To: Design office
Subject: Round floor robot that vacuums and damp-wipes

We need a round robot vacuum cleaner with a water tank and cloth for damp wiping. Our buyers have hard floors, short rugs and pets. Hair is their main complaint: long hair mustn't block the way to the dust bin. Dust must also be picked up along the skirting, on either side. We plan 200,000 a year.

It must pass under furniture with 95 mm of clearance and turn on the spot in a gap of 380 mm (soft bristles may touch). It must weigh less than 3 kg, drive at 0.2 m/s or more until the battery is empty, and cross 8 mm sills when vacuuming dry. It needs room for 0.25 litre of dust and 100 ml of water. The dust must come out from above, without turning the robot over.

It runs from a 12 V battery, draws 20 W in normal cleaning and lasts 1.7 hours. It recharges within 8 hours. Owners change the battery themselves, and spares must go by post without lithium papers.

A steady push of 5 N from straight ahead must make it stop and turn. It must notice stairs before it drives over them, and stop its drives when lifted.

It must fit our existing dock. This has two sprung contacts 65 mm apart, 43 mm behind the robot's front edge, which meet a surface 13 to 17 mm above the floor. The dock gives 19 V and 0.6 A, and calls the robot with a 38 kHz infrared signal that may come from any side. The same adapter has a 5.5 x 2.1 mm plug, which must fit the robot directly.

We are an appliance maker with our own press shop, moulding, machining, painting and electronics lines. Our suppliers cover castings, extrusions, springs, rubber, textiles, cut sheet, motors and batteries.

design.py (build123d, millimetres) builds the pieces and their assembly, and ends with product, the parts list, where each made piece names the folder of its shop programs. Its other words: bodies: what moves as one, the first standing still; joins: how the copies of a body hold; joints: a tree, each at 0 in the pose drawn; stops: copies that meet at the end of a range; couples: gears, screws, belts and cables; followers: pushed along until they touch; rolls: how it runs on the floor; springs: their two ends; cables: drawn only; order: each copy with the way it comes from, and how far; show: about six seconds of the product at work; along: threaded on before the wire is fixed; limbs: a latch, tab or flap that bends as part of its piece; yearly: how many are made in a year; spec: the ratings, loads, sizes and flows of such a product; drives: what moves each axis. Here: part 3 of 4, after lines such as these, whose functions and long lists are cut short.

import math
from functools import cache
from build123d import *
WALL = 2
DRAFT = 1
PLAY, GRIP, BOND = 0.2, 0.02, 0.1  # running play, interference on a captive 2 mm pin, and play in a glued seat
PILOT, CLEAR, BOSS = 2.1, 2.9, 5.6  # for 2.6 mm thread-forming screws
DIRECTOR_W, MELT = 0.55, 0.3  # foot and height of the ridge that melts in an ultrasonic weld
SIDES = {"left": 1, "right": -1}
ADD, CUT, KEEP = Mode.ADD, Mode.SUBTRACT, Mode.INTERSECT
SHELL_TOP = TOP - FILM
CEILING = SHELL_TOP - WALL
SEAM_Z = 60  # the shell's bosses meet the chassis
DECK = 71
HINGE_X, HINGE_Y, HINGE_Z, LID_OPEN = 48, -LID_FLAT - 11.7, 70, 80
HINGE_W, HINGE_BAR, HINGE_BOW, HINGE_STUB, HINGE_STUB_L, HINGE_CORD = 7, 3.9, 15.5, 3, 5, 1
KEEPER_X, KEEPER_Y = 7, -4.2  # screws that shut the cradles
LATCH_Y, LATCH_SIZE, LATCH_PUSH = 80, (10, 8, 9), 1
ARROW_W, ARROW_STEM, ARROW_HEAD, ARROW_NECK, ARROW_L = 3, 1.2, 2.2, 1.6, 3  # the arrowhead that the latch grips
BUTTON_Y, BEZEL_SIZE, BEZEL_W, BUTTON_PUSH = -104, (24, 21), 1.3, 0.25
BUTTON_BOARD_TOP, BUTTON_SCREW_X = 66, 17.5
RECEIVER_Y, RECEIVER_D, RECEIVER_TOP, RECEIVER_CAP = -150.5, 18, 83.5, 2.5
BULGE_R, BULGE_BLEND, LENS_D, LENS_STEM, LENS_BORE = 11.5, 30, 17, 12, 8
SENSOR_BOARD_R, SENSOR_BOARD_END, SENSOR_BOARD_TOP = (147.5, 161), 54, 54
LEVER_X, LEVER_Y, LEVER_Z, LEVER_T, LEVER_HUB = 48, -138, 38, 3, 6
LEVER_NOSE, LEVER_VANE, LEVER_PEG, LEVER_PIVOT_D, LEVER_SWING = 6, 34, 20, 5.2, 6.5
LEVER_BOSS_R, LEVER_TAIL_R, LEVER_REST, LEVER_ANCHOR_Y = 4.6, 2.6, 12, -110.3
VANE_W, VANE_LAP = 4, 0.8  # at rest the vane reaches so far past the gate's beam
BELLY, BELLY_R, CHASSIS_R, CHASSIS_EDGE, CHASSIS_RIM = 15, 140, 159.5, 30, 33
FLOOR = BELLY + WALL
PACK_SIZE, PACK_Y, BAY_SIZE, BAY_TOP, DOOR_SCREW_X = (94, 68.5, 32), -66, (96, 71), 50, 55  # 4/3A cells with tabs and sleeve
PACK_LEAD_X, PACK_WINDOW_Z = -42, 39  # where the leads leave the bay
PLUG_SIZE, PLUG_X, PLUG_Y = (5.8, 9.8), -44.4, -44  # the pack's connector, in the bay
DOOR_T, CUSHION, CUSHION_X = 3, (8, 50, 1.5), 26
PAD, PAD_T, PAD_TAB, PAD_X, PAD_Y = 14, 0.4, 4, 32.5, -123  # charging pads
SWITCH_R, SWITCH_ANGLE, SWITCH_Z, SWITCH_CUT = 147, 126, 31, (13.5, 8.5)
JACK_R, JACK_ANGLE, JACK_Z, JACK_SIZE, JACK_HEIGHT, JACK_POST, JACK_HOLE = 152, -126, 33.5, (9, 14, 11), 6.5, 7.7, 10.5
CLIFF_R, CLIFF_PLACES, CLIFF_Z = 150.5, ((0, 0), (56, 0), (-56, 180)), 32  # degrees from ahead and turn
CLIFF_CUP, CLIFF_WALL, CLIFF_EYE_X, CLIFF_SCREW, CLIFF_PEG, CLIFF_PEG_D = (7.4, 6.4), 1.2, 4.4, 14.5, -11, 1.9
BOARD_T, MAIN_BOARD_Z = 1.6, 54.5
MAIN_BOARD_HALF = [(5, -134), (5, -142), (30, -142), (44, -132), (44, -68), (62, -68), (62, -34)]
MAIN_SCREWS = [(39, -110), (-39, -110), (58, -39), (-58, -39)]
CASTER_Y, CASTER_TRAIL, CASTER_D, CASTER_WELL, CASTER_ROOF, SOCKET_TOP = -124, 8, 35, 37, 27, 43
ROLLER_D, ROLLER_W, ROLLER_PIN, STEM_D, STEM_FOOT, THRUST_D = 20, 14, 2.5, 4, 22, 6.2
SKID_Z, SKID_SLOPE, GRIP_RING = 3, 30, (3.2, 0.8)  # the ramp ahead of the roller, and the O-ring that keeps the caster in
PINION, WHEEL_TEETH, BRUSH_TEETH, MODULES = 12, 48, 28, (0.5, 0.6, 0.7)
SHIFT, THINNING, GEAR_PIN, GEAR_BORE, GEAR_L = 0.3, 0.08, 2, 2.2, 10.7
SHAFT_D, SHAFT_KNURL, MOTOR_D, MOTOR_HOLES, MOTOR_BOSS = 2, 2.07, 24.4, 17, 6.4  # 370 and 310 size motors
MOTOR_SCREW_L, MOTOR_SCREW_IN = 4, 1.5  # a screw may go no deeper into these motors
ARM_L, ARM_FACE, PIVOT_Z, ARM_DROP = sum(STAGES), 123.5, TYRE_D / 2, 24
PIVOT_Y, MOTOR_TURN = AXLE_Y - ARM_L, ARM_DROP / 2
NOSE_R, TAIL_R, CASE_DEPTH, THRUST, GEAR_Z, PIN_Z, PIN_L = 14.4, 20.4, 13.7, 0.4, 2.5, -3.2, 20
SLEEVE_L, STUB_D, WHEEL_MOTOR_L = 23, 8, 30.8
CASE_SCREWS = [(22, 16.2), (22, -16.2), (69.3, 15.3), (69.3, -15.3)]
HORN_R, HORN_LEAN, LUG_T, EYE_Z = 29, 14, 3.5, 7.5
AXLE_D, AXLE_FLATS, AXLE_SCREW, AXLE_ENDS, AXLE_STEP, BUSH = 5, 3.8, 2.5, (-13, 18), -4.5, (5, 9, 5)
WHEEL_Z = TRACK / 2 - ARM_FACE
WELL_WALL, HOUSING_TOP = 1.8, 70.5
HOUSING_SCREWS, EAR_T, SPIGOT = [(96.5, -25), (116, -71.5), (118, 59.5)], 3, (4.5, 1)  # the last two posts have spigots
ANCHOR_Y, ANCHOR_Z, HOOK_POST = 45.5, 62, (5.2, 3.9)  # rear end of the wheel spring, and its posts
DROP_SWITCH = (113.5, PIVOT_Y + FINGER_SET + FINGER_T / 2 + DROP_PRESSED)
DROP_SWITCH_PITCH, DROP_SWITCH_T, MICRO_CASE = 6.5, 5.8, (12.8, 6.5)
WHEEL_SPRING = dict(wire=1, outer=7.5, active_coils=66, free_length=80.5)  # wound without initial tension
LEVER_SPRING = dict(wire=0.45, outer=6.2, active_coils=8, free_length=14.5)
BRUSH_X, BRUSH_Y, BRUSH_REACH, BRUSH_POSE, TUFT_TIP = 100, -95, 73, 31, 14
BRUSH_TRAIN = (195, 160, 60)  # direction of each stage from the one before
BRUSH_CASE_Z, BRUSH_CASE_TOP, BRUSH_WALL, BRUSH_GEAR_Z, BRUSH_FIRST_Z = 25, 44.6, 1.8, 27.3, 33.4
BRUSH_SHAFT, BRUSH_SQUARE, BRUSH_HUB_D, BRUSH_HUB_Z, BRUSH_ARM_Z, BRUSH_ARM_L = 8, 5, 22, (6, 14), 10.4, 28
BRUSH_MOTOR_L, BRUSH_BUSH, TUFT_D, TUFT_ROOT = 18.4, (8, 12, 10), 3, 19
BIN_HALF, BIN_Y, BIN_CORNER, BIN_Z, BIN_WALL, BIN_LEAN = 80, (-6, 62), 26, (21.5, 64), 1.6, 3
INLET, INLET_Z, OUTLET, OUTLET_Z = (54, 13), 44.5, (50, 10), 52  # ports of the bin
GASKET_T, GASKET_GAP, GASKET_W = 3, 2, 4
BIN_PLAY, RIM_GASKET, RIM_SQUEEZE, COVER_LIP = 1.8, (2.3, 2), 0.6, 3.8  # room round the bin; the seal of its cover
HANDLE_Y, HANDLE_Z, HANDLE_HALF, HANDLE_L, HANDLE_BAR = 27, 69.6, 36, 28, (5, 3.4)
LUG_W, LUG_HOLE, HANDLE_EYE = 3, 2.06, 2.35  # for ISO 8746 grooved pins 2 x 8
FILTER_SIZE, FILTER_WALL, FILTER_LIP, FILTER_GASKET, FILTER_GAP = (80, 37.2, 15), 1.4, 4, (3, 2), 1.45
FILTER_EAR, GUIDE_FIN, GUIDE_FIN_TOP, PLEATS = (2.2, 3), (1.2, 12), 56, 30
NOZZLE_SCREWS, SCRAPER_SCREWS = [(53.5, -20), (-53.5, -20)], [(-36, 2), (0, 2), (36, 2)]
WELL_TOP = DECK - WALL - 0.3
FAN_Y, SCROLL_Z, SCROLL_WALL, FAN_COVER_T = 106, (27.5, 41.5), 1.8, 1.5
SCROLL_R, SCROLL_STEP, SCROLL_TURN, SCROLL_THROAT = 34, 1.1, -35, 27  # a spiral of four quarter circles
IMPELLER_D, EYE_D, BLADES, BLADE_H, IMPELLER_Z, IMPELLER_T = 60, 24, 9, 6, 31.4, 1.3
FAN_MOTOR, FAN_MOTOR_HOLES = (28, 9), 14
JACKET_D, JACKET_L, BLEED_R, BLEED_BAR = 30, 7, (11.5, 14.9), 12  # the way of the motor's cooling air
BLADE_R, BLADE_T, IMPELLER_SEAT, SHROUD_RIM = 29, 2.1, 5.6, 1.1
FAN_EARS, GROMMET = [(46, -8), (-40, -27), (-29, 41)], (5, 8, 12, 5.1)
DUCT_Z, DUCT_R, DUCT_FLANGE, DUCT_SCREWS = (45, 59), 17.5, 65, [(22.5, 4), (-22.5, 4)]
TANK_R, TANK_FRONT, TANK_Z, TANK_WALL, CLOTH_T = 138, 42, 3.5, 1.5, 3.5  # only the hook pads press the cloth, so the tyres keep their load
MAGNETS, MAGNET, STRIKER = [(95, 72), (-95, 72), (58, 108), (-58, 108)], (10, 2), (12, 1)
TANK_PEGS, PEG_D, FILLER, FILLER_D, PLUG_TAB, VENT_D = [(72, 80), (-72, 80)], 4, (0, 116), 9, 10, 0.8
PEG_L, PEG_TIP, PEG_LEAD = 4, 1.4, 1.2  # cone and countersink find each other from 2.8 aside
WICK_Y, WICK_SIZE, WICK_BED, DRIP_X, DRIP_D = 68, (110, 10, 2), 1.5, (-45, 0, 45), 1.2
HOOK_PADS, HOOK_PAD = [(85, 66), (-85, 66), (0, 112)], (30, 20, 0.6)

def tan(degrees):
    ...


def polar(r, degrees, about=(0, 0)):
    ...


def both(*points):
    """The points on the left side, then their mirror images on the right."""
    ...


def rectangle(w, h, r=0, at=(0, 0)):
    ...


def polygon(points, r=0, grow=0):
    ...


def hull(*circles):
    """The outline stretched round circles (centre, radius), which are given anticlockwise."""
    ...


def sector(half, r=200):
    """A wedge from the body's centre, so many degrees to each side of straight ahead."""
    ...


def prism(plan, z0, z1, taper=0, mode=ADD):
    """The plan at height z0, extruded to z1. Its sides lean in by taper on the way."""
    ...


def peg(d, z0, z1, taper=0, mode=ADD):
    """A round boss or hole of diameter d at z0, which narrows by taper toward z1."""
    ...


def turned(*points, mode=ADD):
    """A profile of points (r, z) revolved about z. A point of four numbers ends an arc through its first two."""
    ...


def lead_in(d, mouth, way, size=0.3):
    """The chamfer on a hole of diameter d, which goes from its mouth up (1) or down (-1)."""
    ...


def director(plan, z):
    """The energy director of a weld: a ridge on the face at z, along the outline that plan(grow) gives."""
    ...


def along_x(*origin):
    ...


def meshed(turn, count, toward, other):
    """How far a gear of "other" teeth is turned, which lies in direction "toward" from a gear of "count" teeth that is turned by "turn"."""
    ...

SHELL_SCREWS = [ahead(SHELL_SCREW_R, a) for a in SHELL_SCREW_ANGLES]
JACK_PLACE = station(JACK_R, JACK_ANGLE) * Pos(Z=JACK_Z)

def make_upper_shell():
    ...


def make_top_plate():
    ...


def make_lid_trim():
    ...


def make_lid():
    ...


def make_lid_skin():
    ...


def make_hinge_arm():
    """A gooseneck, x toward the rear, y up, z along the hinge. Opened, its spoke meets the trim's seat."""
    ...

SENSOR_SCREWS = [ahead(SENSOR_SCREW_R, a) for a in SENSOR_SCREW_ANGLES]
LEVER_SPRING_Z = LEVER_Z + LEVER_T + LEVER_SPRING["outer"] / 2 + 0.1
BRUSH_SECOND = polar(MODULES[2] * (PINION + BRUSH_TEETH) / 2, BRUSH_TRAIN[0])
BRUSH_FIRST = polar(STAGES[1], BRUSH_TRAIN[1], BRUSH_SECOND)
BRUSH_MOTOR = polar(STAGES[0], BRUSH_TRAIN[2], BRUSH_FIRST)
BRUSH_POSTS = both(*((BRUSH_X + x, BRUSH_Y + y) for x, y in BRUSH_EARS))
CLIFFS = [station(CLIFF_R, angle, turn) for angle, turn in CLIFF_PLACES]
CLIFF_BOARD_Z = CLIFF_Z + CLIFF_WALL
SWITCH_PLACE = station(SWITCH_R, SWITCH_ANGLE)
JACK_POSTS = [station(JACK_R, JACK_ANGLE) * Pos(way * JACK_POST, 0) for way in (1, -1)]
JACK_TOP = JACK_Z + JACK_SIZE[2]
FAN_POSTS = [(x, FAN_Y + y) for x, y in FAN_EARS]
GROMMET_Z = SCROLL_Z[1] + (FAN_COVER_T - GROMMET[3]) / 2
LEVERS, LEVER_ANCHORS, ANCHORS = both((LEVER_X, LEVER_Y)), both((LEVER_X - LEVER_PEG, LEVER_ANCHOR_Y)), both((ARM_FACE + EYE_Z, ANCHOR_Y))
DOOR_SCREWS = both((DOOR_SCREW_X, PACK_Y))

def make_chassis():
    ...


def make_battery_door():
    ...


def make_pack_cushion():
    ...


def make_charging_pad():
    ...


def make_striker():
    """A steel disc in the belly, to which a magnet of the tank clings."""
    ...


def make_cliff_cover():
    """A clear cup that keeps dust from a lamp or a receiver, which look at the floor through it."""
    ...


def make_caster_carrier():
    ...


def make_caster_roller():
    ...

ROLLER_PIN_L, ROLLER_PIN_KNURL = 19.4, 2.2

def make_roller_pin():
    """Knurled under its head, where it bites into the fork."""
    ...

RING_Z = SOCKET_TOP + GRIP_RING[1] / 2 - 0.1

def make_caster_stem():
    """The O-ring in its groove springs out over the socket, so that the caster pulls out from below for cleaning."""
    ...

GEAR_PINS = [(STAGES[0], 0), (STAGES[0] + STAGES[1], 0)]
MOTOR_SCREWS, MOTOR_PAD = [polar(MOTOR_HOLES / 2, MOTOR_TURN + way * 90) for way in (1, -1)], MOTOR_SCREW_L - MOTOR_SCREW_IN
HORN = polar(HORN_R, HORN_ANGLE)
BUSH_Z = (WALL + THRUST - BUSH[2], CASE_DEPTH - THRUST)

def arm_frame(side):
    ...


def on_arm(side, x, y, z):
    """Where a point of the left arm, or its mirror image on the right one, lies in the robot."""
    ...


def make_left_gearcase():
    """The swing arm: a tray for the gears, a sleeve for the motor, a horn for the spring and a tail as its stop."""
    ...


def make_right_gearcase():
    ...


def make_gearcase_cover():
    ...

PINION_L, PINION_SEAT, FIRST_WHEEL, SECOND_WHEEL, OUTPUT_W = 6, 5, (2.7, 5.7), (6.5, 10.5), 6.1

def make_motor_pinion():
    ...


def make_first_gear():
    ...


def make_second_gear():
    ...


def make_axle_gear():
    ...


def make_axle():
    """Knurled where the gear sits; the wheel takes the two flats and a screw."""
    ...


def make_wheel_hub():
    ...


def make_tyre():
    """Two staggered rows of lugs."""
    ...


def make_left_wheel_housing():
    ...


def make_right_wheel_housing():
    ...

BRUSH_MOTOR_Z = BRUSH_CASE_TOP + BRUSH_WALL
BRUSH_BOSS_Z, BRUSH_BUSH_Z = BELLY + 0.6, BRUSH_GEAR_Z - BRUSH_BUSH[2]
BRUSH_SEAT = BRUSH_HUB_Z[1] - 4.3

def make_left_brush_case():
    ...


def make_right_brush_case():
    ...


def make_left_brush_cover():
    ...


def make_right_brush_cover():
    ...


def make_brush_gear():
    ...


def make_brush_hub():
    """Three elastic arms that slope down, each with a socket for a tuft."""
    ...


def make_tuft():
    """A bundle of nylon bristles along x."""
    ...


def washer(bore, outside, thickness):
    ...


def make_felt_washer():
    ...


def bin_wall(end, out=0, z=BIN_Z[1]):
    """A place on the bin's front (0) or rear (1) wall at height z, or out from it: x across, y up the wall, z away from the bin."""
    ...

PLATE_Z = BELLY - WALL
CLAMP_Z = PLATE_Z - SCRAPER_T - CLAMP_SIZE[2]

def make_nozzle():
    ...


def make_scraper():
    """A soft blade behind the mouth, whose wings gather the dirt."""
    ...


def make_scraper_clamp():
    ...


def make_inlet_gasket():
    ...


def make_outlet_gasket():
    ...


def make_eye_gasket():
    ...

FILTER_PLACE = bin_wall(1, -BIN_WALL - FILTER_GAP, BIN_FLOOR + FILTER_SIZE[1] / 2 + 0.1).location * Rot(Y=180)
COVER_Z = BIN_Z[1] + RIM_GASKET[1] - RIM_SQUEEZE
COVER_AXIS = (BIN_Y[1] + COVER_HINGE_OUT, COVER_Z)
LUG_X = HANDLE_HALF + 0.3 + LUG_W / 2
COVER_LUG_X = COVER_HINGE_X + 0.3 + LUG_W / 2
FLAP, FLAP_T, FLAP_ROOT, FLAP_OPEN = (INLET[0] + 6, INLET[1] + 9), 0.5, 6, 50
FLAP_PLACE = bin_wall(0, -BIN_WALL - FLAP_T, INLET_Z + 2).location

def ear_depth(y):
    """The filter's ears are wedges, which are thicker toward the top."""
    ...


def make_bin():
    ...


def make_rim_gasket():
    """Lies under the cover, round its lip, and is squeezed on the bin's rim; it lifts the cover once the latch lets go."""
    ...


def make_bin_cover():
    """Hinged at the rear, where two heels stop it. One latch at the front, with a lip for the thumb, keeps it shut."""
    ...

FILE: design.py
def make_bin_handle():
    wide, thick = HANDLE_BAR
    with BuildPart() as handle:
        with BuildSketch():
            RectangleRounded(2 * HANDLE_HALF, 2 * HANDLE_L, 9)
            RectangleRounded(2 * (HANDLE_HALF - wide), 2 * (HANDLE_L - wide), 9 - wide, mode=CUT)
            Rectangle(3 * HANDLE_HALF, 2 * HANDLE_L, align=(Align.CENTER, Align.MAX), mode=CUT)
        extrude(amount=thick / 2, both=True)
        with Locations(*[along_x(x, 0, 0) for x, _ in both((HANDLE_HALF - wide / 2, 0))]):
            Cylinder(2.4, wide)
            Cylinder(HANDLE_EYE / 2, wide, mode=CUT)
    return handle.part


def make_inlet_flap():
    with BuildPart() as flap:
        prism(rectangle(*FLAP, 1.5), 0, FLAP_T)
    return flap.part


FILTER_POCKET = (FILTER_SIZE[0] - 2 * FILTER_WALL, FILTER_SIZE[1] - 2 * FILTER_WALL)
MESH, MESH_T, PLEATS_T = (FILTER_POCKET[0] - 0.8, FILTER_POCKET[1] - 0.8), 0.3, 12
MESH_Z = FILTER_SIZE[2] - FILTER_WALL - MESH_T


def make_filter_frame():
    w, h, depth = FILTER_SIZE
    with BuildPart() as frame:
        prism(rectangle(w, h, 2), 0, depth, DRAFT)
        with BuildPart():
            with BuildSketch(Plane.YZ):
                Polygon((-h / 2, 0), (h / 2, 0), (h / 2, ear_depth(h / 2)), (-h / 2, ear_depth(-h / 2)), align=None)
            extrude(amount=w, both=True)
            prism(rectangle(w + 2 * FILTER_EAR[0], h - 5, 0.5), 0, depth, DRAFT, KEEP)
        prism(rectangle(*FILTER_POCKET, 0.6), 0, depth - FILTER_WALL, DRAFT, CUT)
        with GridLocations((w - FILTER_LIP - 2) / 3, 0, 3, 1):
            prism(rectangle((w - FILTER_LIP - 2) / 3 - 2, h - 2 * FILTER_LIP, 1), 0, depth, mode=CUT)
    return frame.part


def make_filter_gasket():
    (w, h, _), (width, thickness) = FILTER_SIZE, FILTER_GASKET
    with BuildPart() as frame:
        with BuildSketch():
            RectangleRounded(w, h, 2)
            RectangleRounded(w - 2 * width, h - 2 * width, 0.6, mode=CUT)
        extrude(amount=thickness)
    return frame.part


def make_filter_mesh():
    with BuildPart() as mesh:
        prism(rectangle(*MESH, 1), 0, MESH_T)
    return mesh.part


def make_pleated_filter():
    w, h = FILTER_POCKET[0] - 0.45, FILTER_POCKET[1] - 0.45
    with BuildPart() as pack:
        with BuildSketch(Plane.XZ):
            folds = [(w * (k / (2 * PLEATS) - 0.5), (PLEATS_T - 2) * (k % 2)) for k in range(2 * PLEATS + 1)]
            Polygon(*folds, *((x, z + 2) for x, z in reversed(folds)), align=None)
        extrude(amount=h / 2 - 0.5, both=True)
        with BuildSketch():  # its card edge
            RectangleRounded(w, h, 0.8)
            Rectangle(w - 1.6, h - 1.6, mode=CUT)
        extrude(amount=PLEATS_T)
        prism(rectangle(w, h, 0.8), 0, PLEATS_T, mode=KEEP)
    return pack.part


def scroll_plan(grow=0, past=0):
    """The spiral widens clockwise from the tongue, and leaves along a straight throat toward the left grille."""
    s, r = SCROLL_STEP, SCROLL_R + grow
    centres = [(s, -s), (-s, -s), (-s, s), (s, s)]
    with BuildSketch() as spiral:
        with BuildLine():
            for k, centre in enumerate(centres):
                CenterArc(centre, r + 2 * s * k, 90 - 90 * k, -90)
            Line((s, r - s), (s, r + 7 * s))
        make_face()
        outer, inner = r + 7 * s, SCROLL_R - 8 - grow
        Polygon((s, inner), (SCROLL_THROAT + past, inner), (SCROLL_THROAT + past, outer), (s, outer), align=None)
    return Rot(Z=SCROLL_TURN) * spiral.sketch


SCROLL_FLOOR, SCROLL_RIM = SCROLL_Z[0] + SCROLL_WALL, SCROLL_Z[1] - MELT
FAN_COVER_TOP = SCROLL_Z[1] + FAN_COVER_T
FAN_SCREWS = [(way * FAN_MOTOR_HOLES / 2, 0) for way in (1, -1)]
DUCT_MID = sum(DUCT_Z) / 2


def make_scroll():
    """The suction behind the impeller draws air up between the jacket and the motor's can, and in through four slots."""
    with BuildPart() as scroll:
        prism(scroll_plan(SCROLL_WALL), SCROLL_RIM, SCROLL_Z[0], DRAFT)
        with BuildPart():
            add(director(lambda grow: scroll_plan(SCROLL_WALL / 2 + grow, 3), SCROLL_RIM))
            prism(scroll_plan(SCROLL_WALL, -0.5), SCROLL_RIM, FAN_COVER_TOP, mode=KEEP)
        prism(scroll_plan(0, 3), SCROLL_RIM, SCROLL_FLOOR, DRAFT, CUT)
        with BuildPart():
            foot = SCROLL_Z[0] - JACKET_L
            peg(JACKET_D + 3, SCROLL_Z[0], foot, DRAFT)
            peg(JACKET_D, SCROLL_Z[0], foot, -DRAFT, CUT)
            prism(rectangle(8, 7, at=(-JACKET_D / 2, 0)), foot, foot + 3.5, DRAFT, CUT)  # way for the leads
        with BuildSketch(Plane.XY.offset(SCROLL_Z[0])):
            Circle(BLEED_R[1])
            Circle(BLEED_R[0], mode=CUT)
            with PolarLocations(0, 2, angular_range=180):
                Rectangle(JACKET_D, BLEED_BAR, mode=CUT)
        extrude(amount=SCROLL_WALL, mode=CUT)
        peg(8.1, SCROLL_Z[0], SCROLL_FLOOR, mode=CUT)
        with Locations(*FAN_SCREWS):
            peg(2.3, SCROLL_Z[0], SCROLL_FLOOR, mode=CUT)
    return scroll.part


def make_fan_cover():
    with BuildPart() as cover:
        with BuildSketch(Plane.XY.offset(SCROLL_Z[1])):
            add(scroll_plan(SCROLL_WALL))
            for x, y in FAN_EARS:
                add(hull(((x, y), 6.2), ((0.6 * x, 0.6 * y), 9)))
            with Locations(*FAN_EARS):
                Circle(GROMMET[1] / 2, mode=CUT)
            Circle(EYE_D / 2 + 1.8, mode=CUT)
        extrude(amount=FAN_COVER_T)
        with BuildSketch(mode=Mode.PRIVATE) as lip:  # locates it in the scroll for welding
            add(scroll_plan(-0.1, -4))
            add(scroll_plan(-1.2), mode=CUT)
            Circle(IMPELLER_D / 2 + 1, mode=CUT)
        prism(lip.sketch, SCROLL_Z[1], SCROLL_Z[1] - 1)
        with Locations(*DUCT_SCREWS):
            peg(BOSS, DUCT_MID - 1, FAN_COVER_TOP, -DRAFT)
            peg(PILOT, DUCT_MID - 1, FAN_COVER_TOP, mode=CUT)
    return cover.part


def blade_plan(thick, short=0):
    """Curved backward, for turning clockwise from above. Its thickness is taken along the circle."""
    tips = [(EYE_D / 2 + 0.8 + short, 5 * short), (21, 36), (BLADE_R - short, 60 - 2.6 * short)]
    with BuildSketch() as blade:
        with BuildLine():
            sides = [ThreePointArc(*(polar(r, a + way * math.degrees(thick / 2 / r)) for r, a in tips)) for way in (1, -1)]
            Line(sides[0] @ 0, sides[1] @ 0)
            Line(sides[0] @ 1, sides[1] @ 1)
        make_face()
    return blade.sketch


def make_impeller():
    """Balanced to G6.3 on its motor once the shroud is welded on; the trimming isn't drawn"""
    top = IMPELLER_T + BLADE_H
    with BuildPart() as impeller:
        turned((0, 0), (IMPELLER_D / 2, 0), (IMPELLER_D / 2, IMPELLER_T), (7, IMPELLER_T), (3.4, 3.2, 2.4, top - 0.5), (0, top - 0.5))
        with PolarLocations(0, BLADES):
            prism(blade_plan(BLADE_T), IMPELLER_T, top, 0.6)
            prism(blade_plan(1.6 * DIRECTOR_W, 1), top, top + MELT, 20)
        peg(SHAFT_D - GRIP, 0, IMPELLER_SEAT, mode=CUT)  # the motor's knurl bites into it, and the shaft's end stops it
        lead_in(SHAFT_D, 0, 1)
    return impeller.part


def make_shroud():
    """Its rim hangs down round the blades' tips, which centre it."""
    eye, rim = EYE_D / 2, IMPELLER_D / 2
    with BuildPart() as shroud:
        turned((eye + 0.6, 0), (BLADE_R - 0.03, 0), (BLADE_R - 0.03, 0.4 - SHROUD_RIM), (BLADE_R + 0.25, -SHROUD_RIM), (rim, -SHROUD_RIM), (rim, 1.2), (eye + 1.7, 1.2), (eye + 1.2, 1.7), (eye + 1.15, 3.8), (eye, 3.8), (eye, 0.6))
    return shroud.part


def duct_plan(inset=0):
    front = BIN_Y[1] - FAN_Y - inset
    with BuildSketch() as plan:
        add(hull(((0, 0), DUCT_R - inset), ((-OUTLET[0] / 2 + 2, front), 4.4 - inset), ((OUTLET[0] / 2 - 2, front), 4.4 - inset)))
    return plan.sketch


DUCT_FACE = bin_wall(1, GASKET_GAP, OUTLET_Z)


def duct_tunnel():
    with BuildPart() as tunnel:
        with Locations((0, FAN_Y)):
            prism(duct_plan(WALL), DUCT_Z[0], DUCT_Z[1])
        with BuildSketch(Plane.YZ):
            half, front, rear = OUTLET[1] / 2, BIN_Y[1] - 8, FAN_Y + DUCT_R
            Polygon((front, DUCT_MID - half - 0.1), (rear, DUCT_MID - half + 0.6), (rear, DUCT_MID + half - 0.6), (front, DUCT_MID + half + 0.1), align=None)
        extrude(amount=DUCT_FLANGE, both=True, mode=KEEP)
    return tunnel.part


def make_duct():
    """Leads the air from the bin's outlet to the fan's eye."""
    face = DUCT_FACE.origin.Y
    with BuildPart() as duct:
        for z, flange_z in zip(DUCT_Z, (SCROLL_Z[1] + 1, WELL_TOP)):
            with Locations((0, FAN_Y)):
                prism(duct_plan(), DUCT_MID, z, DRAFT)
            prism(rectangle(DUCT_FLANGE, 8, at=(0, face - 1.5)), DUCT_MID, flange_z, 0.6)
        with Locations((0, FAN_Y)):
            prism(hull(*((place, 3.5) for place in DUCT_SCREWS)), DUCT_MID - 1, DUCT_MID + 1)
            with Locations(*DUCT_SCREWS):
                peg(CLEAR, DUCT_MID - 1, DUCT_MID + 1, mode=CUT)
            peg(EYE_D + 3, DUCT_Z[0], DUCT_MID - 2, mode=CUT)
        split(bisect_by=DUCT_FACE, keep=Keep.TOP)
        add(duct_tunnel(), mode=CUT)
    return duct.part


# ---------------------------------------------------------------- water tank and cloth

TANK_RIM = BELLY - TANK_WALL
TANK_FLOOR, TANK_SEAM = TANK_Z + TANK_WALL, TANK_RIM - MELT
TANK_POSTS = both((30, 95), (100, 55))


def tank_plan(inset=0):
    with BuildSketch() as plan:
        Circle(TANK_R - inset)
        with Locations((0, TANK_FRONT + inset)):
            Rectangle(3 * TANK_R, 2 * TANK_R, align=(Align.CENTER, Align.MAX), mode=CUT)
        fillet(plan.vertices(), 8 - inset)
    return plan.sketch


def make_tank():
    """Water creeps through three gaps to the wick, and from it through the drip holes."""
    with BuildPart() as tank:
        prism(tank_plan(), TANK_SEAM, TANK_Z, 2)
        fillet(tank.edges().group_by(Axis.Z)[0], 1.5)
        prism(tank_plan(TANK_WALL), TANK_SEAM, TANK_FLOOR, 2, CUT)
        with BuildSketch(mode=Mode.PRIVATE) as bed:
            with Locations((0, WICK_Y)):
                Rectangle(WICK_SIZE[0] + 2.6, WICK_SIZE[1] + 2.6)
                Rectangle(WICK_SIZE[0] + 0.2, WICK_SIZE[1] + 0.2, mode=CUT)
            with Locations(*[(0.5 * x, WICK_Y + WICK_SIZE[1] / 2) for x in DRIP_X]):
                Rectangle(1.5, 4, mode=CUT)
        prism(bed.sketch, TANK_FLOOR, TANK_FLOOR + WICK_BED)
        add(director(lambda grow: tank_plan(TANK_WALL / 2 - grow), TANK_SEAM))
        with BuildPart():
            add(director(lambda grow: rectangle(WICK_SIZE[0] + 1.4 + 2 * grow, WICK_SIZE[1] + 1.4 + 2 * grow, at=(0, WICK_Y)), TANK_FLOOR + WICK_BED))
            with Locations(*[(x, WICK_Y) for x in DRIP_X]):  # stitches are enough here: the wick itself seals the holes
                prism(rectangle(6, 2 * WICK_SIZE[1]), TANK_FLOOR, TANK_SEAM, mode=KEEP)
        with Locations(*TANK_POSTS):
            prism(rectangle(12, 1.5), TANK_FLOOR, TANK_SEAM, 0.6)
        with Locations(*[(x, WICK_Y) for x in DRIP_X]):
            peg(DRIP_D, TANK_Z, TANK_FLOOR, mode=CUT)
    return tank.part


def plug_plan(grow=0, past=0):
    """The plug's flange with its pull tab, or the recess, which goes past the tab for a fingertip."""
    return hull(((0, 0), FILLER_D / 2 + 3 + grow), ((0, -PLUG_TAB - past), 4 + grow))


def make_tank_lid():
    with BuildPart() as lid:
        prism(tank_plan(), TANK_RIM, BELLY)
        with BuildSketch(mode=Mode.PRIVATE) as lip:
            add(tank_plan(TANK_WALL + 0.1))
            add(tank_plan(TANK_WALL + 1.2), mode=CUT)
        prism(lip.sketch, TANK_RIM, TANK_RIM - 1.2)
        with Locations(*MAGNETS):
            peg(MAGNET[0] + 3, TANK_RIM, BELLY - MAGNET[1] - 1.2)
            peg(MAGNET[0] + 0.1, BELLY, BELLY - MAGNET[1], mode=CUT)
        with Locations(FILLER):
            prism(plug_plan(2, 6), TANK_RIM, TANK_RIM - 2)
            prism(plug_plan(0.5, 6), BELLY, TANK_RIM, mode=CUT)
            peg(FILLER_D, TANK_RIM, TANK_RIM - 2, mode=CUT)
            with Locations((0, -PLUG_TAB - 6.5)):  # lets air in as the water leaves
                peg(VENT_D, TANK_RIM, TANK_RIM - 2, mode=CUT)
        with Locations(*TANK_PEGS):
            turned((0, BELLY), (PEG_D / 2, BELLY), (PEG_D / 2 - 0.1, BELLY + PEG_L / 2), (PEG_TIP / 2, BELLY + PEG_L), (0, BELLY + PEG_L))
    return lid.part


def make_tank_plug():
    r = FILLER_D / 2
    with BuildPart() as plug:
        prism(plug_plan(), 0, 1.3)
        turned((r - 1.8, 0), (r + 0.3, 0), (r + 0.3, -2), (r + 0.7, -2.5), (r - 0.4, -4), (r - 1.6, -4))  # its bead springs out under the lid
    return plug.part


def make_wick():
    with BuildPart() as wick:
        prism(rectangle(*WICK_SIZE[:2], 0.5), 0, WICK_SIZE[2])
    return wick.part


def make_wick_plate():
    with BuildPart() as plate:
        prism(rectangle(WICK_SIZE[0] + 2.6, WICK_SIZE[1] + 2.6, 0.5), 0, 1.2)
    return plate.part


def make_cloth():
    with BuildPart() as cloth:
        prism(tank_plan(-1), 0, CLOTH_T)
    return cloth.part


# ---------------------------------------------------------------- boards

GATES, GATE, GATE_SLOT = both((LEVER_X - LEVER_VANE, LEVER_Y + VANE_W / 2 - VANE_LAP)), (13, 6.4, 10), (5, 7.5)
BUTTON_BOARD, SENSOR_PAIRS = (42, 24), (-51, -35, -17, 0, 17, 35, 51)
ENCODER_TAB, TERMINAL_X, TERMINAL_HOLE, HALL_R = (23, 18), 9, 2.4, 5.9
CLIFF_BOARD = (-9, 18, 10)  # the ends of its full width, and that width
# Sockets: x, y, the turn of their row of pins, and the number of pins. Edge sockets open outward, the others upward.
WING_X, REAR_Y = MAIN_BOARD_HALF[-1]
EDGE_SOCKETS = {"left wheel": (WING_X, -59.5, 90, 6), "right wheel": (-WING_X, -59.5, 270, 6), "left drop": (WING_X, -47.5, 90, 2), "right drop": (-WING_X, -47.5, 270, 2),
                "battery": (PACK_LEAD_X, REAR_Y, 180, 3), "jack": (-28, REAR_Y, 180, 2), "fan": (-15, REAR_Y, 180, 4), "rocker": (42, REAR_Y, 180, 2)}
TOP_SOCKETS = {"left brush": (29, -104, 90, 2), "right brush": (-29, -104, 90, 2), "left cliff": (29, -114.5, 90, 4), "right cliff": (-29, -114.5, 90, 4),
               "front cliff": (0, -127, 0, 4), "pads": (12, -127, 0, 2), "bumper": (-19, -127, 0, 8), "button": (28, -127, 0, 4)}
POWER_SOCKETS, SENSOR_SOCKET, RECEIVER_SOCKET = ("battery", "rocker"), (151.4, -8.5), (-RECEIVER_Y, 0)  # the last two: radius and degrees from ahead
ENCODER_SOCKET, BUTTON_LEAD = (18, 0), (15, -8.5)
PADS_PITCH = 2.5  # JST EH, for the charging pads alone: their plug doesn't enter the brushes' PH sockets


def board(plan, holes, d=CLEAR):
    with BuildPart() as laminate:
        with BuildSketch():
            add(plan)
            with Locations(*holes):
                Circle(d / 2, mode=CUT)
        extrude(amount=BOARD_T)
    return laminate.part


def make_main_board():
    return board(polygon(MAIN_BOARD_HALF + [(-x, y) for x, y in reversed(MAIN_BOARD_HALF)], 1.5), MAIN_SCREWS)

def make_sensor_board():
    with BuildSketch() as plan:
        Circle(SENSOR_BOARD_R[1])
        Circle(SENSOR_BOARD_R[0], mode=CUT)
        add(sector(SENSOR_BOARD_END), mode=KEEP)
    return board(plan.sketch, SENSOR_SCREWS)


def make_button_board():
    return board(rectangle(*BUTTON_BOARD, 2), both((BUTTON_SCREW_X, 0)))


def make_cliff_board():
    start, end, width = CLIFF_BOARD
    half = [(end, width / 2), (start, width / 2), (CLIFF_PEG - 3, 2)]
    with BuildSketch() as plan:
        add(polygon(half + [(x, -y) for x, y in reversed(half)], 1))
        with Locations((CLIFF_PEG, 0)):
            Circle(CLIFF_PEG_D / 2 + 0.05, mode=CUT)
    return board(plan.sketch, [(CLIFF_SCREW, 0)])


def make_encoder_board():
    """Sits on the motor's end cap, soldered to its two terminals."""
    with BuildSketch() as plan:
        Circle(MOTOR_D / 2)
        Rectangle(*ENCODER_TAB, align=(Align.MIN, Align.CENTER))
        with Locations((0, TERMINAL_X), (0, -TERMINAL_X)):
            Circle(TERMINAL_HOLE / 2, mode=CUT)
    return board(plan.sketch, [(0, 0)], MOTOR_BOSS + 0.2)


# ---------------------------------------------------------------- springs and bought parts

EYE_HEAD = 8.5  # washer head of a screw
WHEEL_SPRING_ENDS = {side: (Vector(on_arm(side, *HORN, EYE_Z)), Vector(side * (ARM_FACE + EYE_Z), ANCHOR_Y, ANCHOR_Z)) for side in SIDES.values()}
LEVER_SPRING_ENDS = {side: tuple(Vector(side * (LEVER_X - LEVER_PEG), y, LEVER_SPRING_Z) for y in (LEVER_Y, LEVER_ANCHOR_Y)) for side in SIDES.values()}


def between(ends, inset):
    """The two points that lie inset from the ends of a line."""
    way = (ends[1] - ends[0]).normalized()
    return ends[0] + way * inset, ends[1] - way * inset


WHEEL_COILS = {side: between(ends, HOOK_POST[0] / 2 + 0.07) for side, ends in WHEEL_SPRING_ENDS.items()}
LEVER_COILS = {side: between(ends, HOOK_POST[0] / 2 + 0.1) for side, ends in LEVER_SPRING_ENDS.items()}


def coil(spring, ends):
    return washer(spring["outer"] - 2 * spring["wire"], spring["outer"], (ends[1] - ends[0]).length)


def coil_place(ends):
    return Location(Plane(ends[0], z_dir=ends[1] - ends[0]))


def make_wheel_spring():
    return coil(WHEEL_SPRING, WHEEL_COILS[1])


def make_lever_spring():
    return coil(LEVER_SPRING, LEVER_COILS[1])


def pan_screw(d, length, head, height, point, tip):
    with BuildPart() as screw:
        turned((0, -length), (tip / 2, -length), (d / 2, point - length), (d / 2, 0), (head / 2, 0), (head / 2, 0.45 * height),
               (0.45 * head, 0.8 * height, 0.3 * head, height), (0, height))
        for w, h in ((0.45 * head, 0.12 * head), (0.12 * head, 0.45 * head)):  # cross recess
            prism(rectangle(w, h), height, 0.4 * height, mode=CUT)
    return screw.part


def make_tapping_screw(length):
    return pan_screw(2.6, length, 4.9, 2.16, 2.08, 0.5)


def make_machine_screw(d, length):
    head, height = {2: (4, 1.6), 2.5: (5, 2.1), 3: (5.6, 2.4)}[d]
    return pan_screw(d, length, head, height, 0.12 * d, 0.76 * d)


WASHER_SCREW_L = 6


def make_washer_screw():
    with BuildPart() as screw:
        add(pan_screw(2.6, WASHER_SCREW_L, 4.9, 2.16, 0.6, 1.8))
        peg(EYE_HEAD, 0, 0.6)
    return screw.part


def make_pin(d, length):
    with BuildPart() as pin:
        peg(d, 0, length)
        chamfer(pin.edges().filter_by(GeomType.CIRCLE), d / 10)
    return pin.part


def make_grooved_pin():
    """ISO 8746 2 x 8: three grooves raise ridges to 2.15 mm."""
    with BuildPart() as pin:
        turned((0, -8), (0.76, -8), (1, -7.4), (1, 0), (1.75, 0), (1.06, 0.87, 0, 1.2))
        with PolarLocations(0.935, 3):
            peg(0.28, 0, -7.4)
    return pin.part


def make_magnet():
    with BuildPart() as magnet:
        peg(MAGNET[0], 0, MAGNET[1])
        chamfer(magnet.edges().filter_by(GeomType.CIRCLE), 0.15)
    return magnet.part


def make_bush(size):
    with BuildPart() as bush:
        add(washer(*size))
        chamfer(bush.edges().filter_by(GeomType.CIRCLE), 0.3)
    return bush.part


def make_grommet():
    bore, hole, outside, height = GROMMET
    lip = (height - FAN_COVER_T) / 2
    with BuildPart() as grommet:
        add(washer(bore, outside, height))
        turned((hole / 2, lip), (outside, lip), (outside, height - lip), (hole / 2, height - lip), mode=CUT)
        fillet([e for e in grommet.edges().filter_by(GeomType.CIRCLE) if e.radius > hole / 2 + 1], 0.7)
    return grommet.part


THREAD_DEPTH = 2.6


def motor_can(d, length, boss, pitch, thread, terminals=True):
    """The face lies on z = 0 and the can below it. Tapped holes and terminals lie along y."""
    with BuildPart() as can:
        peg(d, 0, 2.5 - length)
        fillet(can.edges().sort_by(Axis.Z)[-1], 0.9)
        peg(d - 1, 2.5 - length, -length)
        peg(boss, 0, 1.2)
        if terminals:
            peg(boss, -length, -length - 1.2)
            with Locations((0, TERMINAL_X), (0, -TERMINAL_X)):
                prism(rectangle(2, 0.4), -length, -length - 3)
        peg(SHAFT_D + 0.04, 1.2, -length - 1.2, mode=CUT)
        with Locations((0, pitch / 2), (0, -pitch / 2)):
            peg(thread, 0, -THREAD_DEPTH, mode=CUT)
    return can.part


def motor_threads(pitch, d, lead):
    return [{"male": False, "d": d, "pitch": lead, "from": [0, way * pitch / 2, 0], "to": [0, way * pitch / 2, -THREAD_DEPTH]} for way in (1, -1)]


def motor_shaft(back, front):
    """Its front end has a straight knurl."""
    with BuildPart() as shaft:
        peg(SHAFT_D, -back, front)
        chamfer(shaft.edges().filter_by(GeomType.CIRCLE), 0.2)
        with PolarLocations(SHAFT_KNURL / 2 - 0.12, 8):
            peg(0.24, front - 4.8, front - 0.8)
    return shaft.part


PINION_Z, ENCODER_DISC, ENCODER_GAP = 3.8, (14, 3), 3.6
DISC_Z = -WHEEL_MOTOR_L - ENCODER_GAP - ENCODER_DISC[1]


def make_wheel_motor():
    return motor_can(MOTOR_D, WHEEL_MOTOR_L, MOTOR_BOSS, MOTOR_HOLES, 3)


def make_wheel_rotor():
    return motor_shaft(-DISC_Z, PINION_Z + PINION_SEAT)


def make_encoder_disc():
    return washer(SHAFT_D + 0.04, *ENCODER_DISC)


def make_brush_motor():
    return motor_can(MOTOR_D, BRUSH_MOTOR_L, MOTOR_BOSS, MOTOR_HOLES, 2)


def make_brush_rotor():
    return motor_shaft(BRUSH_MOTOR_L, PINION_Z + PINION_SEAT)


def make_fan_motor():
    return motor_can(*FAN_MOTOR, 8, FAN_MOTOR_HOLES, 2, terminals=False)


def make_fan_rotor():
    return motor_shaft(FAN_MOTOR[1] - 0.5, IMPELLER_Z + IMPELLER_SEAT - SCROLL_Z[0])


def make_battery():
    """Ten 4/3A cells in two staggered rows, in a shrink sleeve."""
    length, width, height = PACK_SIZE
    r = length / 11
    with BuildPart() as pack:
        with BuildSketch(Plane.XZ):
            add(hull(((r - length / 2, r), r), ((length / 2 - 2 * r, r), r), ((length / 2 - r, height - r), r), ((2 * r - length / 2, height - r), r)))
        extrude(amount=width / 2, both=True)
    return pack.part


SOCKET_L, PLUG_L, PLUG_NOSE = 12, 8, 6.5


def make_pack_socket():
    """Its mouth lies on z = 0, and its leads leave at the top."""
    with BuildPart() as socket:
        prism(rectangle(*PLUG_SIZE, 0.5), 0, SOCKET_L)
        prism(rectangle(PLUG_SIZE[0] - 1.6, PLUG_SIZE[1] - 1.6), 0, PLUG_NOSE + 0.1, mode=CUT)
    return socket.part


def make_pack_plug():
    with BuildPart() as plug:
        prism(rectangle(*PLUG_SIZE, 0.5), 0, -PLUG_L)
        prism(rectangle(PLUG_SIZE[0] - 1.7, PLUG_SIZE[1] - 1.7), 0, PLUG_NOSE)
    return plug.part


def make_ring(bore, cord):
    with BuildPart() as ring:
        Torus((bore + cord) / 2, cord / 2)
    return ring.part


ROCKER_RIM, ROCKER_DEPTH, ROCKER_TABS, ROCKER_TAB_L, ROCKER_TILT = (15, 10.5, 1.5), 10.5, (0, 5), 6, 11


def make_rocker_housing():
    (length, width), rim = SWITCH_CUT, ROCKER_RIM[2]
    with BuildPart() as housing:
        prism(rectangle(*ROCKER_RIM[:2], 1), 0, rim)
        chamfer(housing.edges().group_by(Axis.Z)[-1], 0.5)
        prism(rectangle(length - 0.3, width - 0.3), 0, -ROCKER_DEPTH)
        with BuildSketch(Plane.XZ):  # snap wedges
            end = length / 2 - 0.2
            Polygon((end, -1.6), (end + 0.75, -2.4), (end, -7), align=None)
            mirror(about=Plane.YZ)
        extrude(amount=2, both=True)
        prism(rectangle(length - 2.3, width - 1.7), rim, -4, mode=CUT)
        with Locations(Pos(Z=rim / 2) * Rot(X=90)):
            Cylinder(0.65, width - 0.8, mode=CUT)
        with Locations(*[(x, 0) for x in ROCKER_TABS]):
            prism(rectangle(0.8, 2.8), -ROCKER_DEPTH, -ROCKER_DEPTH - ROCKER_TAB_L)
    return housing.part


def make_rocker():
    r, top = SWITCH_CUT[0] / 2 - 1.3, ROCKER_RIM[2] / 2 + 0.3
    with BuildPart() as rocker:
        with BuildSketch(Plane.XZ):
            Circle(r)
            Polygon((0, top), (r, top + r * tan(ROCKER_TILT)), (r, -2), (-r, -2), (-r, top + r * tan(ROCKER_TILT)), align=None, mode=KEEP)
        extrude(amount=SWITCH_CUT[1] / 2 - 1, both=True)
        with Locations(Rot(X=90)):
            Cylinder(0.6, SWITCH_CUT[1] - 0.9)
    return rocker.part


MICRO_HINGE, MICRO_LIFT, MICRO_SWING, MICRO_LEVER, MICRO_TABS, MICRO_TAB_END = (-5.4, 4.6), 20, 19, 11.4, (-5.08, 0, 5.08), -5


def make_drop_switch():
    mid = DROP_SWITCH_T / 2
    with BuildPart() as case:
        prism(rectangle(*MICRO_CASE, 0.4, (0, MICRO_CASE[1] / 2 - 1.5)), 0, DROP_SWITCH_T)
        with Locations(*both((DROP_SWITCH_PITCH / 2, 0))):
            peg(2, 0, DROP_SWITCH_T, mode=CUT)
        prism(rectangle(2.5, 2.8, at=(-1.5, 3.6)), mid - 0.85, mid + 0.85, mode=CUT)
        with Locations(MICRO_HINGE):
            peg(1.3, mid - 1.7, mid + 1.7, mode=CUT)
            prism(rectangle(MICRO_CASE[0], 1, at=(MICRO_CASE[0] / 2, 0.25)), mid - 1.7, mid + 1.7, mode=CUT)
        with Locations(*[(x, MICRO_TAB_END + 2) for x in MICRO_TABS]):
            prism(rectangle(0.5, 4), mid - 0.6, mid + 0.6)
    return case.part


def make_drop_lever():
    mid = DROP_SWITCH_T / 2
    with BuildPart() as lever:
        with Locations(Pos(*MICRO_HINGE) * Rot(Z=MICRO_LIFT)):
            peg(1.2, mid - 1.6, mid + 1.6)
            prism(rectangle(MICRO_LEVER, 0.3, at=(MICRO_LEVER / 2, 0)), mid - 1.6, mid + 1.6)
        with Locations(Pos(-1.5, 4, mid) * Rot(X=-90)):
            peg(1.6, 0, 2.05)
    return lever.part


TACT_W, TACT_BODY, TACT_H, TACT_D = 6, 3.5, 5, 3.5


def make_start_switch():
    with BuildPart() as body:
        prism(rectangle(TACT_W, TACT_W), 0, TACT_BODY)
        peg(TACT_D + 0.1, TACT_BODY, TACT_BODY - 0.8 - BUTTON_PUSH, mode=CUT)
        with GridLocations(7.4, 4.5, 2, 2):
            prism(rectangle(1.6, 0.7), 0, 0.3)
    return body.part


def make_start_plunger():
    with BuildPart() as plunger:
        peg(TACT_D, TACT_BODY - 0.8, TACT_H)
        chamfer(plunger.edges().sort_by(Axis.Z)[-1], 0.15)
    return plunger.part


JACK_LUG_X, JACK_LUG_L = 2, 3.5


def make_jack():
    width, length, height = JACK_SIZE
    with BuildPart() as jack:
        prism(rectangle(width, length), 0, height)
        with Locations(Pos(0, -length / 2, JACK_HEIGHT) * Rot(X=-90)):
            peg(6.4, 0, 9.5, mode=CUT)
            peg(2, 1, 9.5)
        with Locations(*both((JACK_LUG_X, (length + JACK_LUG_L) / 2))):
            prism(rectangle(0.4, JACK_LUG_L), JACK_HEIGHT - 1.2, JACK_HEIGHT + 1.2)
    return jack.part


LATCH_JAW, LATCH_FLANGE = (6, 4.6), 0.6


def make_latch_case():
    width, depth, height = LATCH_SIZE
    with BuildPart() as case:
        prism(rectangle(width - 0.1, depth - 0.1), 0, -height)
        prism(rectangle(width + 2, depth + 2, 0.5), 0, LATCH_FLANGE)
        with BuildSketch(Plane.XZ):  # snap wedges
            Polygon((width / 2 - 0.1, -WALL), (width / 2 + 0.5, -WALL), (width / 2 - 0.1, -WALL - 4), align=None)
            mirror(about=Plane.YZ)
        extrude(amount=1.5, both=True)
        prism(rectangle(LATCH_JAW[0] + 0.1, LATCH_JAW[1] + 0.1), LATCH_FLANGE, -5 - LATCH_PUSH, mode=CUT)
    return case.part


def make_latch_jaws():
    with BuildPart() as jaws:
        prism(rectangle(*LATCH_JAW), -5, 1.2)
        prism(rectangle(LATCH_JAW[0], ARROW_HEAD + PLAY), CEILING - ARROW_L - DECK, 1.2, mode=CUT)
    return jaws.part


def make_gate():
    """Hangs under the main board, with its lamp in one leg and its receiver in the other."""
    with BuildPart() as gate:
        prism(rectangle(*GATE[:2]), 0, -GATE[2])
        prism(rectangle(GATE_SLOT[0], GATE[1]), GATE_SLOT[1] - GATE[2], -GATE[2], mode=CUT)
    return gate.part


RECEIVER_L = 5.5


def make_receiver():
    with BuildPart() as receiver:
        peg(LENS_BORE - 0.1, -1, -RECEIVER_L)
        turned((0, -1), (2, -1), (1.1, -0.25, 0, 0))
    return receiver.part


def make_hook_pad():
    with BuildPart() as pad:
        prism(rectangle(*HOOK_PAD[:2], 2), 0, -HOOK_PAD[2])
    return pad.part


# ---------------------------------------------------------------- where the pieces stand

DOWN = Rot(X=180)
ARMS = [arm_frame(side) for side in SIDES.values()]
BRUSHES = [Pos(side * BRUSH_X, BRUSH_Y) for side in SIDES.values()]
FAN, CASTER = Pos(Y=FAN_Y), Pos(Y=CASTER_Y)
PLUG_Z = BAY_TOP - PLUG_SIZE[1] / 2
PLUG_PLACE = Pos(PLUG_X, PLUG_Y, PLUG_Z) * Rot(X=-90)
HINGES = [Location(Plane((x, HINGE_Y, HINGE_Z), x_dir=(0, 1, 0), z_dir=(1, 0, 0))) for x in (HINGE_X, -HINGE_X)]
RING_X = (HINGE_W / 2 + KEEPER_X - BOSS / 2) / 2
ROCKER_PLACE = SWITCH_PLACE * Pos(Z=SWITCH_Z) * DOWN
DROP_PLACES = [Pos(*DROP_SWITCH, HOUSING_TOP - WALL) * DOWN, Pos(-DROP_SWITCH[0], DROP_SWITCH[1], HOUSING_TOP - WALL - DROP_SWITCH_T) * Rot(Z=180)]
WHEEL_MOTORS = [arm * Rot(Z=side * MOTOR_TURN) for arm, side in zip(ARMS, SIDES.values())]
ENCODERS = [motor * Pos(Z=-WHEEL_MOTOR_L) * DOWN for motor in WHEEL_MOTORS]
SENSOR_BOARD_Z, BUTTON_BOARD_Z, MAIN_BOARD_TOP = SENSOR_BOARD_TOP - BOARD_T, BUTTON_BOARD_TOP - BOARD_T, MAIN_BOARD_Z + BOARD_T

# Each gear is turned so that its teeth stand in the gaps of the one that it drives
SECOND_TURN = meshed(0, WHEEL_TEETH, 180, PINION)
FIRST_TURN = meshed(SECOND_TURN, WHEEL_TEETH, 180, PINION)
PINION_TURN = meshed(FIRST_TURN, WHEEL_TEETH, 180, PINION)


def brush_train(side):
    """Places of the brush, the second gear, the first gear, the motor and its pinion."""
    at = lambda point, z: Pos(side * (BRUSH_X + point[0]), BRUSH_Y + point[1], z)
    way = lambda degrees: 90 + side * (degrees - 90)
    turn = side * BRUSH_POSE - 90
    second = meshed(turn, BRUSH_TEETH, way(BRUSH_TRAIN[0]), PINION)
    first = meshed(second, WHEEL_TEETH, way(BRUSH_TRAIN[1]), PINION)
    pinion = meshed(first, WHEEL_TEETH, way(BRUSH_TRAIN[2]), PINION)
    return (at((0, 0), 0) * Rot(Z=turn), at(BRUSH_SECOND, BRUSH_GEAR_Z) * Rot(Z=second), at(BRUSH_FIRST, BRUSH_FIRST_Z + GEAR_L) * Rot(Z=first) * DOWN,
            at(BRUSH_MOTOR, BRUSH_MOTOR_Z) * Rot(Z=way(BRUSH_TRAIN[2])) * DOWN, at(BRUSH_MOTOR, BRUSH_MOTOR_Z - PINION_Z) * Rot(Z=pinion) * DOWN)


SPINDLES, BRUSH_SECONDS, BRUSH_FIRSTS, BRUSH_MOTORS, BRUSH_PINIONS = zip(*(brush_train(side) for side in SIDES.values()))
FAN_MOTOR_PLACE = FAN * Pos(Z=SCROLL_Z[0]) * Rot(Z=90)


def at_height(places, z, turn=Rot()):
    return [Pos(x, y, z) * turn for x, y in places]


def face_screws(motor, pitch, z):
    return [motor * Pos(0, way * pitch / 2, z) for way in (1, -1)]


if __name__ == "__main__":
    screw_8, screw_10, screw_12 = (make_tapping_screw(length) for length in (8, 10, 12))
    washer_screw, small_screw = make_washer_screw(), make_machine_screw(2, 4)
    pinion, first_gear, second_gear = make_motor_pinion(), make_first_gear(), make_second_gear()
    assembly = Compound(children=[
        Pos() * make_chassis(),  # Chassis-1
        *[place * make_charging_pad() for place in at_height(both((PAD_X, PAD_Y)), BELLY)],  # Charging pad
        *[place * make_striker() for place in at_height(MAGNETS, BELLY)],  # Striker
        ROCKER_PLACE * make_rocker_housing(),  # Power switch-1
        ROCKER_PLACE * Pos(Z=ROCKER_RIM[2] / 2) * Rot(Y=ROCKER_TILT) * make_rocker(),  # Power rocker-1
        JACK_PLACE * make_jack(),  # Charging jack-1
        *[post * Pos(Z=JACK_TOP) * washer_screw for post in JACK_POSTS],  # Jack screw
        Pos(0, PACK_Y, BAY_TOP - PACK_SIZE[2]) * make_battery(),  # Battery-1
        PLUG_PLACE * make_pack_socket(),  # Pack socket-1
        PLUG_PLACE * make_pack_plug(),  # Pack plug-1
        Pos(Z=BELLY) * make_battery_door(),  # Battery door-1
        *[place * make_pack_cushion() for place in at_height(both((CUSHION_X, PACK_Y)), FLOOR)],  # Pack cushion
        *[place * screw_8 for place in at_height(DOOR_SCREWS, BELLY, DOWN)],  # Door screw
        *[cliff * place * make_cliff_cover() for cliff in CLIFFS for place in at_height(both((CLIFF_EYE_X, 0)), CLIFF_Z)],  # Cliff cover
        *[cliff * Pos(Z=CLIFF_BOARD_Z) * make_cliff_board() for cliff in CLIFFS],  # Cliff board
        *[cliff * Pos(CLIFF_SCREW, 0, CLIFF_BOARD_Z + BOARD_T) * screw_8 for cliff in CLIFFS],  # Cliff screw
        Pos(Z=MAIN_BOARD_Z) * make_main_board(),  # Main board-1
        *[place * make_gate() for place in at_height(GATES, MAIN_BOARD_Z)],  # Light gate
        *[place * screw_8 for place in at_height(MAIN_SCREWS, MAIN_BOARD_TOP)],  # Main board screw

        CASTER * make_caster_carrier(),  # Caster carrier-1
        CASTER * Pos(Z=STEM_FOOT) * make_caster_stem(),  # Caster stem-1
        CASTER * Pos(Z=RING_Z) * make_ring(*GRIP_RING),  # Caster ring-1
        CASTER * along_x(0, CASTER_TRAIL, ROLLER_D / 2) * make_caster_roller(),  # Caster roller-1
        CASTER * along_x(-ROLLER_PIN_L / 2, CASTER_TRAIL, ROLLER_D / 2) * make_roller_pin(),  # Roller pin-1

        ARMS[0] * make_left_gearcase(),  # Left gearcase-1
        ARMS[1] * make_right_gearcase(),  # Right gearcase-1
        *[arm * Pos(Z=CASE_DEPTH) * make_gearcase_cover() for arm in ARMS],  # Gearcase cover
        *[arm * place * screw_8 for arm in ARMS for place in at_height(CASE_SCREWS, CASE_DEPTH + WALL)],  # Gearcase screw
        *[arm * Pos(ARM_L, 0, z) * make_bush(BUSH) for arm in ARMS for z in BUSH_Z],  # Axle bush
        *[arm * place * make_pin(GEAR_PIN, PIN_L) for arm in ARMS for place in at_height(GEAR_PINS, PIN_Z)],  # Wheel gear pin
        *[place * make_wheel_motor() for place in WHEEL_MOTORS],  # Wheel motor
        *[arm * make_wheel_rotor() for arm in ARMS],  # Wheel rotor
        *[place * make_machine_screw(3, MOTOR_SCREW_L) for motor in WHEEL_MOTORS for place in face_screws(motor, MOTOR_HOLES, MOTOR_PAD)],  # Wheel motor screw
        *[place * make_encoder_board() for place in ENCODERS],  # Encoder board
        *[arm * Pos(Z=DISC_Z) * make_encoder_disc() for arm in ARMS],  # Encoder disc
        *[arm * Pos(Z=PINION_Z) * Rot(Z=PINION_TURN) * pinion for arm in ARMS],  # Wheel pinion
        *[arm * Pos(*GEAR_PINS[0], GEAR_Z) * Rot(Z=FIRST_TURN) * first_gear for arm in ARMS],  # Wheel first gear
        *[arm * Pos(*GEAR_PINS[1], GEAR_Z) * Rot(Z=SECOND_TURN) * second_gear for arm in ARMS],  # Wheel second gear
        *[arm * Pos(ARM_L, 0, GEAR_Z) * make_axle_gear() for arm in ARMS],  # Axle gear
        *[arm * Pos(ARM_L, 0) * make_axle() for arm in ARMS],  # Axle
        *[arm * Pos(ARM_L, 0, WHEEL_Z) * make_wheel_hub() for arm in ARMS],  # Wheel hub
        *[arm * Pos(ARM_L, 0, WHEEL_Z) * make_tyre() for arm in ARMS],  # Tyre
        *[arm * Pos(ARM_L, 0, AXLE_ENDS[0] - WALL) * DOWN * make_machine_screw(AXLE_SCREW, 6) for arm in ARMS],  # Wheel screw
        *[coil_place(ends) * make_wheel_spring() for ends in WHEEL_COILS.values()],  # Wheel spring
        *[arm * Pos(HORN[0], side * HORN[1], EYE_Z + HOOK_POST[1]) * washer_screw for arm, side in zip(ARMS, SIDES.values())],  # Horn screw
        *[place * washer_screw for place in at_height(ANCHORS, ANCHOR_Z + HOOK_POST[1])],  # Anchor screw
        Pos() * make_left_wheel_housing(),  # Left wheel housing-1
        Pos() * make_right_wheel_housing(),  # Right wheel housing-1
        *[place * screw_8 for place in at_height(both(*HOUSING_SCREWS), PIVOT_Z + EAR_T)],  # Housing screw
        *[place * make_drop_switch() for place in DROP_PLACES],  # Drop switch
        *[place * make_drop_lever() for place in DROP_PLACES],  # Drop switch lever

        BRUSHES[0] * make_left_brush_case(),  # Left brush case-1
        BRUSHES[1] * make_right_brush_case(),  # Right brush case-1
        *[brush * Pos(Z=BRUSH_BUSH_Z) * make_bush(BRUSH_BUSH) for brush in BRUSHES],  # Brush bush
        BRUSHES[0] * make_left_brush_cover(),  # Left brush cover-1
        BRUSHES[1] * make_right_brush_cover(),  # Right brush cover-1
        *[place * screw_10 for place in at_height(BRUSH_POSTS, BRUSH_MOTOR_Z)],  # Brush case screw
        *[place * make_pin(GEAR_PIN, PIN_L) for place in at_height(both(*((BRUSH_X + x, BRUSH_Y + y) for x, y in (BRUSH_FIRST, BRUSH_SECOND))), BRUSH_CASE_Z)],  # Brush gear pin
        *[place * make_brush_motor() for place in BRUSH_MOTORS],  # Brush motor
        *[place * make_brush_rotor() for place in BRUSH_MOTORS],  # Brush rotor
        *[place * make_machine_screw(2, 3) for motor in BRUSH_MOTORS for place in face_screws(motor, MOTOR_HOLES, BRUSH_WALL)],  # Brush motor screw
        *[place * pinion for place in BRUSH_PINIONS],  # Brush pinion
        *[place * first_gear for place in BRUSH_FIRSTS],  # Brush first gear
        *[place * second_gear for place in BRUSH_SECONDS],  # Brush second gear
        *[spindle * make_brush_gear() for spindle in SPINDLES],  # Brush gear
        *[spindle * Pos(Z=BRUSH_HUB_Z[1]) * make_felt_washer() for spindle in SPINDLES],  # Felt washer
        *[spindle * make_brush_hub() for spindle in SPINDLES],  # Brush hub
        *[spindle * Rot(Z=120 * k) * make_tuft() for spindle in SPINDLES for k in range(3)],  # Tuft
        *[spindle * Pos(Z=BRUSH_SEAT - WALL) * DOWN * screw_8 for spindle in SPINDLES],  # Brush screw

        Pos() * make_nozzle(),  # Nozzle-1
        *[place * screw_8 for place in at_height(NOZZLE_SCREWS, PLATE_Z, DOWN)],  # Nozzle screw
        Pos() * make_scraper(),  # Scraper-1
        Pos(0, SCRAPER_SCREWS[0][1], CLAMP_Z) * make_scraper_clamp(),  # Scraper clamp-1
        *[place * screw_10 for place in at_height(SCRAPER_SCREWS, CLAMP_Z, DOWN)],  # Scraper screw
        bin_wall(0, GASKET_GAP - GASKET_T, INLET_Z).location * make_inlet_gasket(),  # Inlet gasket-1
        Pos() * make_bin(),  # Bin-1
        Pos() * make_bin_cover(),  # Bin cover-1
        Pos(Z=COVER_Z - RIM_GASKET[1]) * make_rim_gasket(),  # Rim gasket-1
        *[Pos(side * (COVER_LUG_X + LUG_W / 2), *COVER_AXIS) * Rot(Y=90 * side) * make_grooved_pin() for side in SIDES.values()],  # Cover pin
        Pos(0, HANDLE_Y, HANDLE_Z) * make_bin_handle(),  # Bin handle-1
        *[Pos(side * (LUG_X + LUG_W / 2), HANDLE_Y, HANDLE_Z) * Rot(Y=90 * side) * make_grooved_pin() for side in SIDES.values()],  # Handle pin
        FLAP_PLACE * make_inlet_flap(),  # Inlet flap-1
        FILTER_PLACE * make_filter_frame(),  # Filter frame-1
        FILTER_PLACE * Pos(Z=MESH_Z) * make_filter_mesh(),  # Filter mesh-1
        FILTER_PLACE * Pos(Z=-FILTER_GASKET[1]) * make_filter_gasket(),  # Filter gasket-1
        FILTER_PLACE * make_pleated_filter(),  # Pleated filter-1
        bin_wall(1, GASKET_GAP - GASKET_T, OUTLET_Z).location * make_outlet_gasket(),  # Outlet gasket-1
        Pos() * make_duct(),  # Duct-1
        *[FAN * place * screw_8 for place in at_height(DUCT_SCREWS, DUCT_MID + 1)],  # Duct screw
        FAN * Pos(Z=FAN_COVER_TOP) * make_eye_gasket(),  # Eye gasket-1
        FAN * make_fan_cover(),  # Fan cover-1
        FAN * make_scroll(),  # Scroll-1
        FAN_MOTOR_PLACE * make_fan_motor(),  # Fan motor-1
        FAN_MOTOR_PLACE * make_fan_rotor(),  # Fan rotor-1
        *[place * small_screw for place in face_screws(FAN_MOTOR_PLACE, FAN_MOTOR_HOLES, SCROLL_WALL)],  # Fan motor screw
        FAN * Pos(Z=IMPELLER_Z) * make_impeller(),  # Impeller-1
        FAN * Pos(Z=IMPELLER_Z + IMPELLER_T + BLADE_H + MELT) * make_shroud(),  # Impeller shroud-1

        *[place * make_grommet() for place in at_height(FAN_POSTS, GROMMET_Z)],  # Fan grommet
        *[place * washer_screw for place in at_height(FAN_POSTS, GROMMET_Z + GROMMET[3])],  # Fan screw

        Pos() * make_upper_shell(),  # Upper shell-1
        *[place * screw_10 for place in at_height(SHELL_SCREWS, SEAM_Z - WALL, DOWN)],  # Shell screw
        Pos(Z=SHELL_TOP) * make_top_plate(),  # Top plate-1
        Pos() * make_lid_trim(),  # Lid trim-1
        Pos() * make_lid(),  # Lid-1
        Pos(Z=SHELL_TOP) * make_lid_skin(),  # Lid skin-1
        *[place * make_hinge_arm() for place in HINGES],  # Hinge arm
        *[place * Pos(Z=way * RING_X) * make_ring(HINGE_STUB, HINGE_CORD) for place in HINGES for way in (1, -1)],  # Friction ring
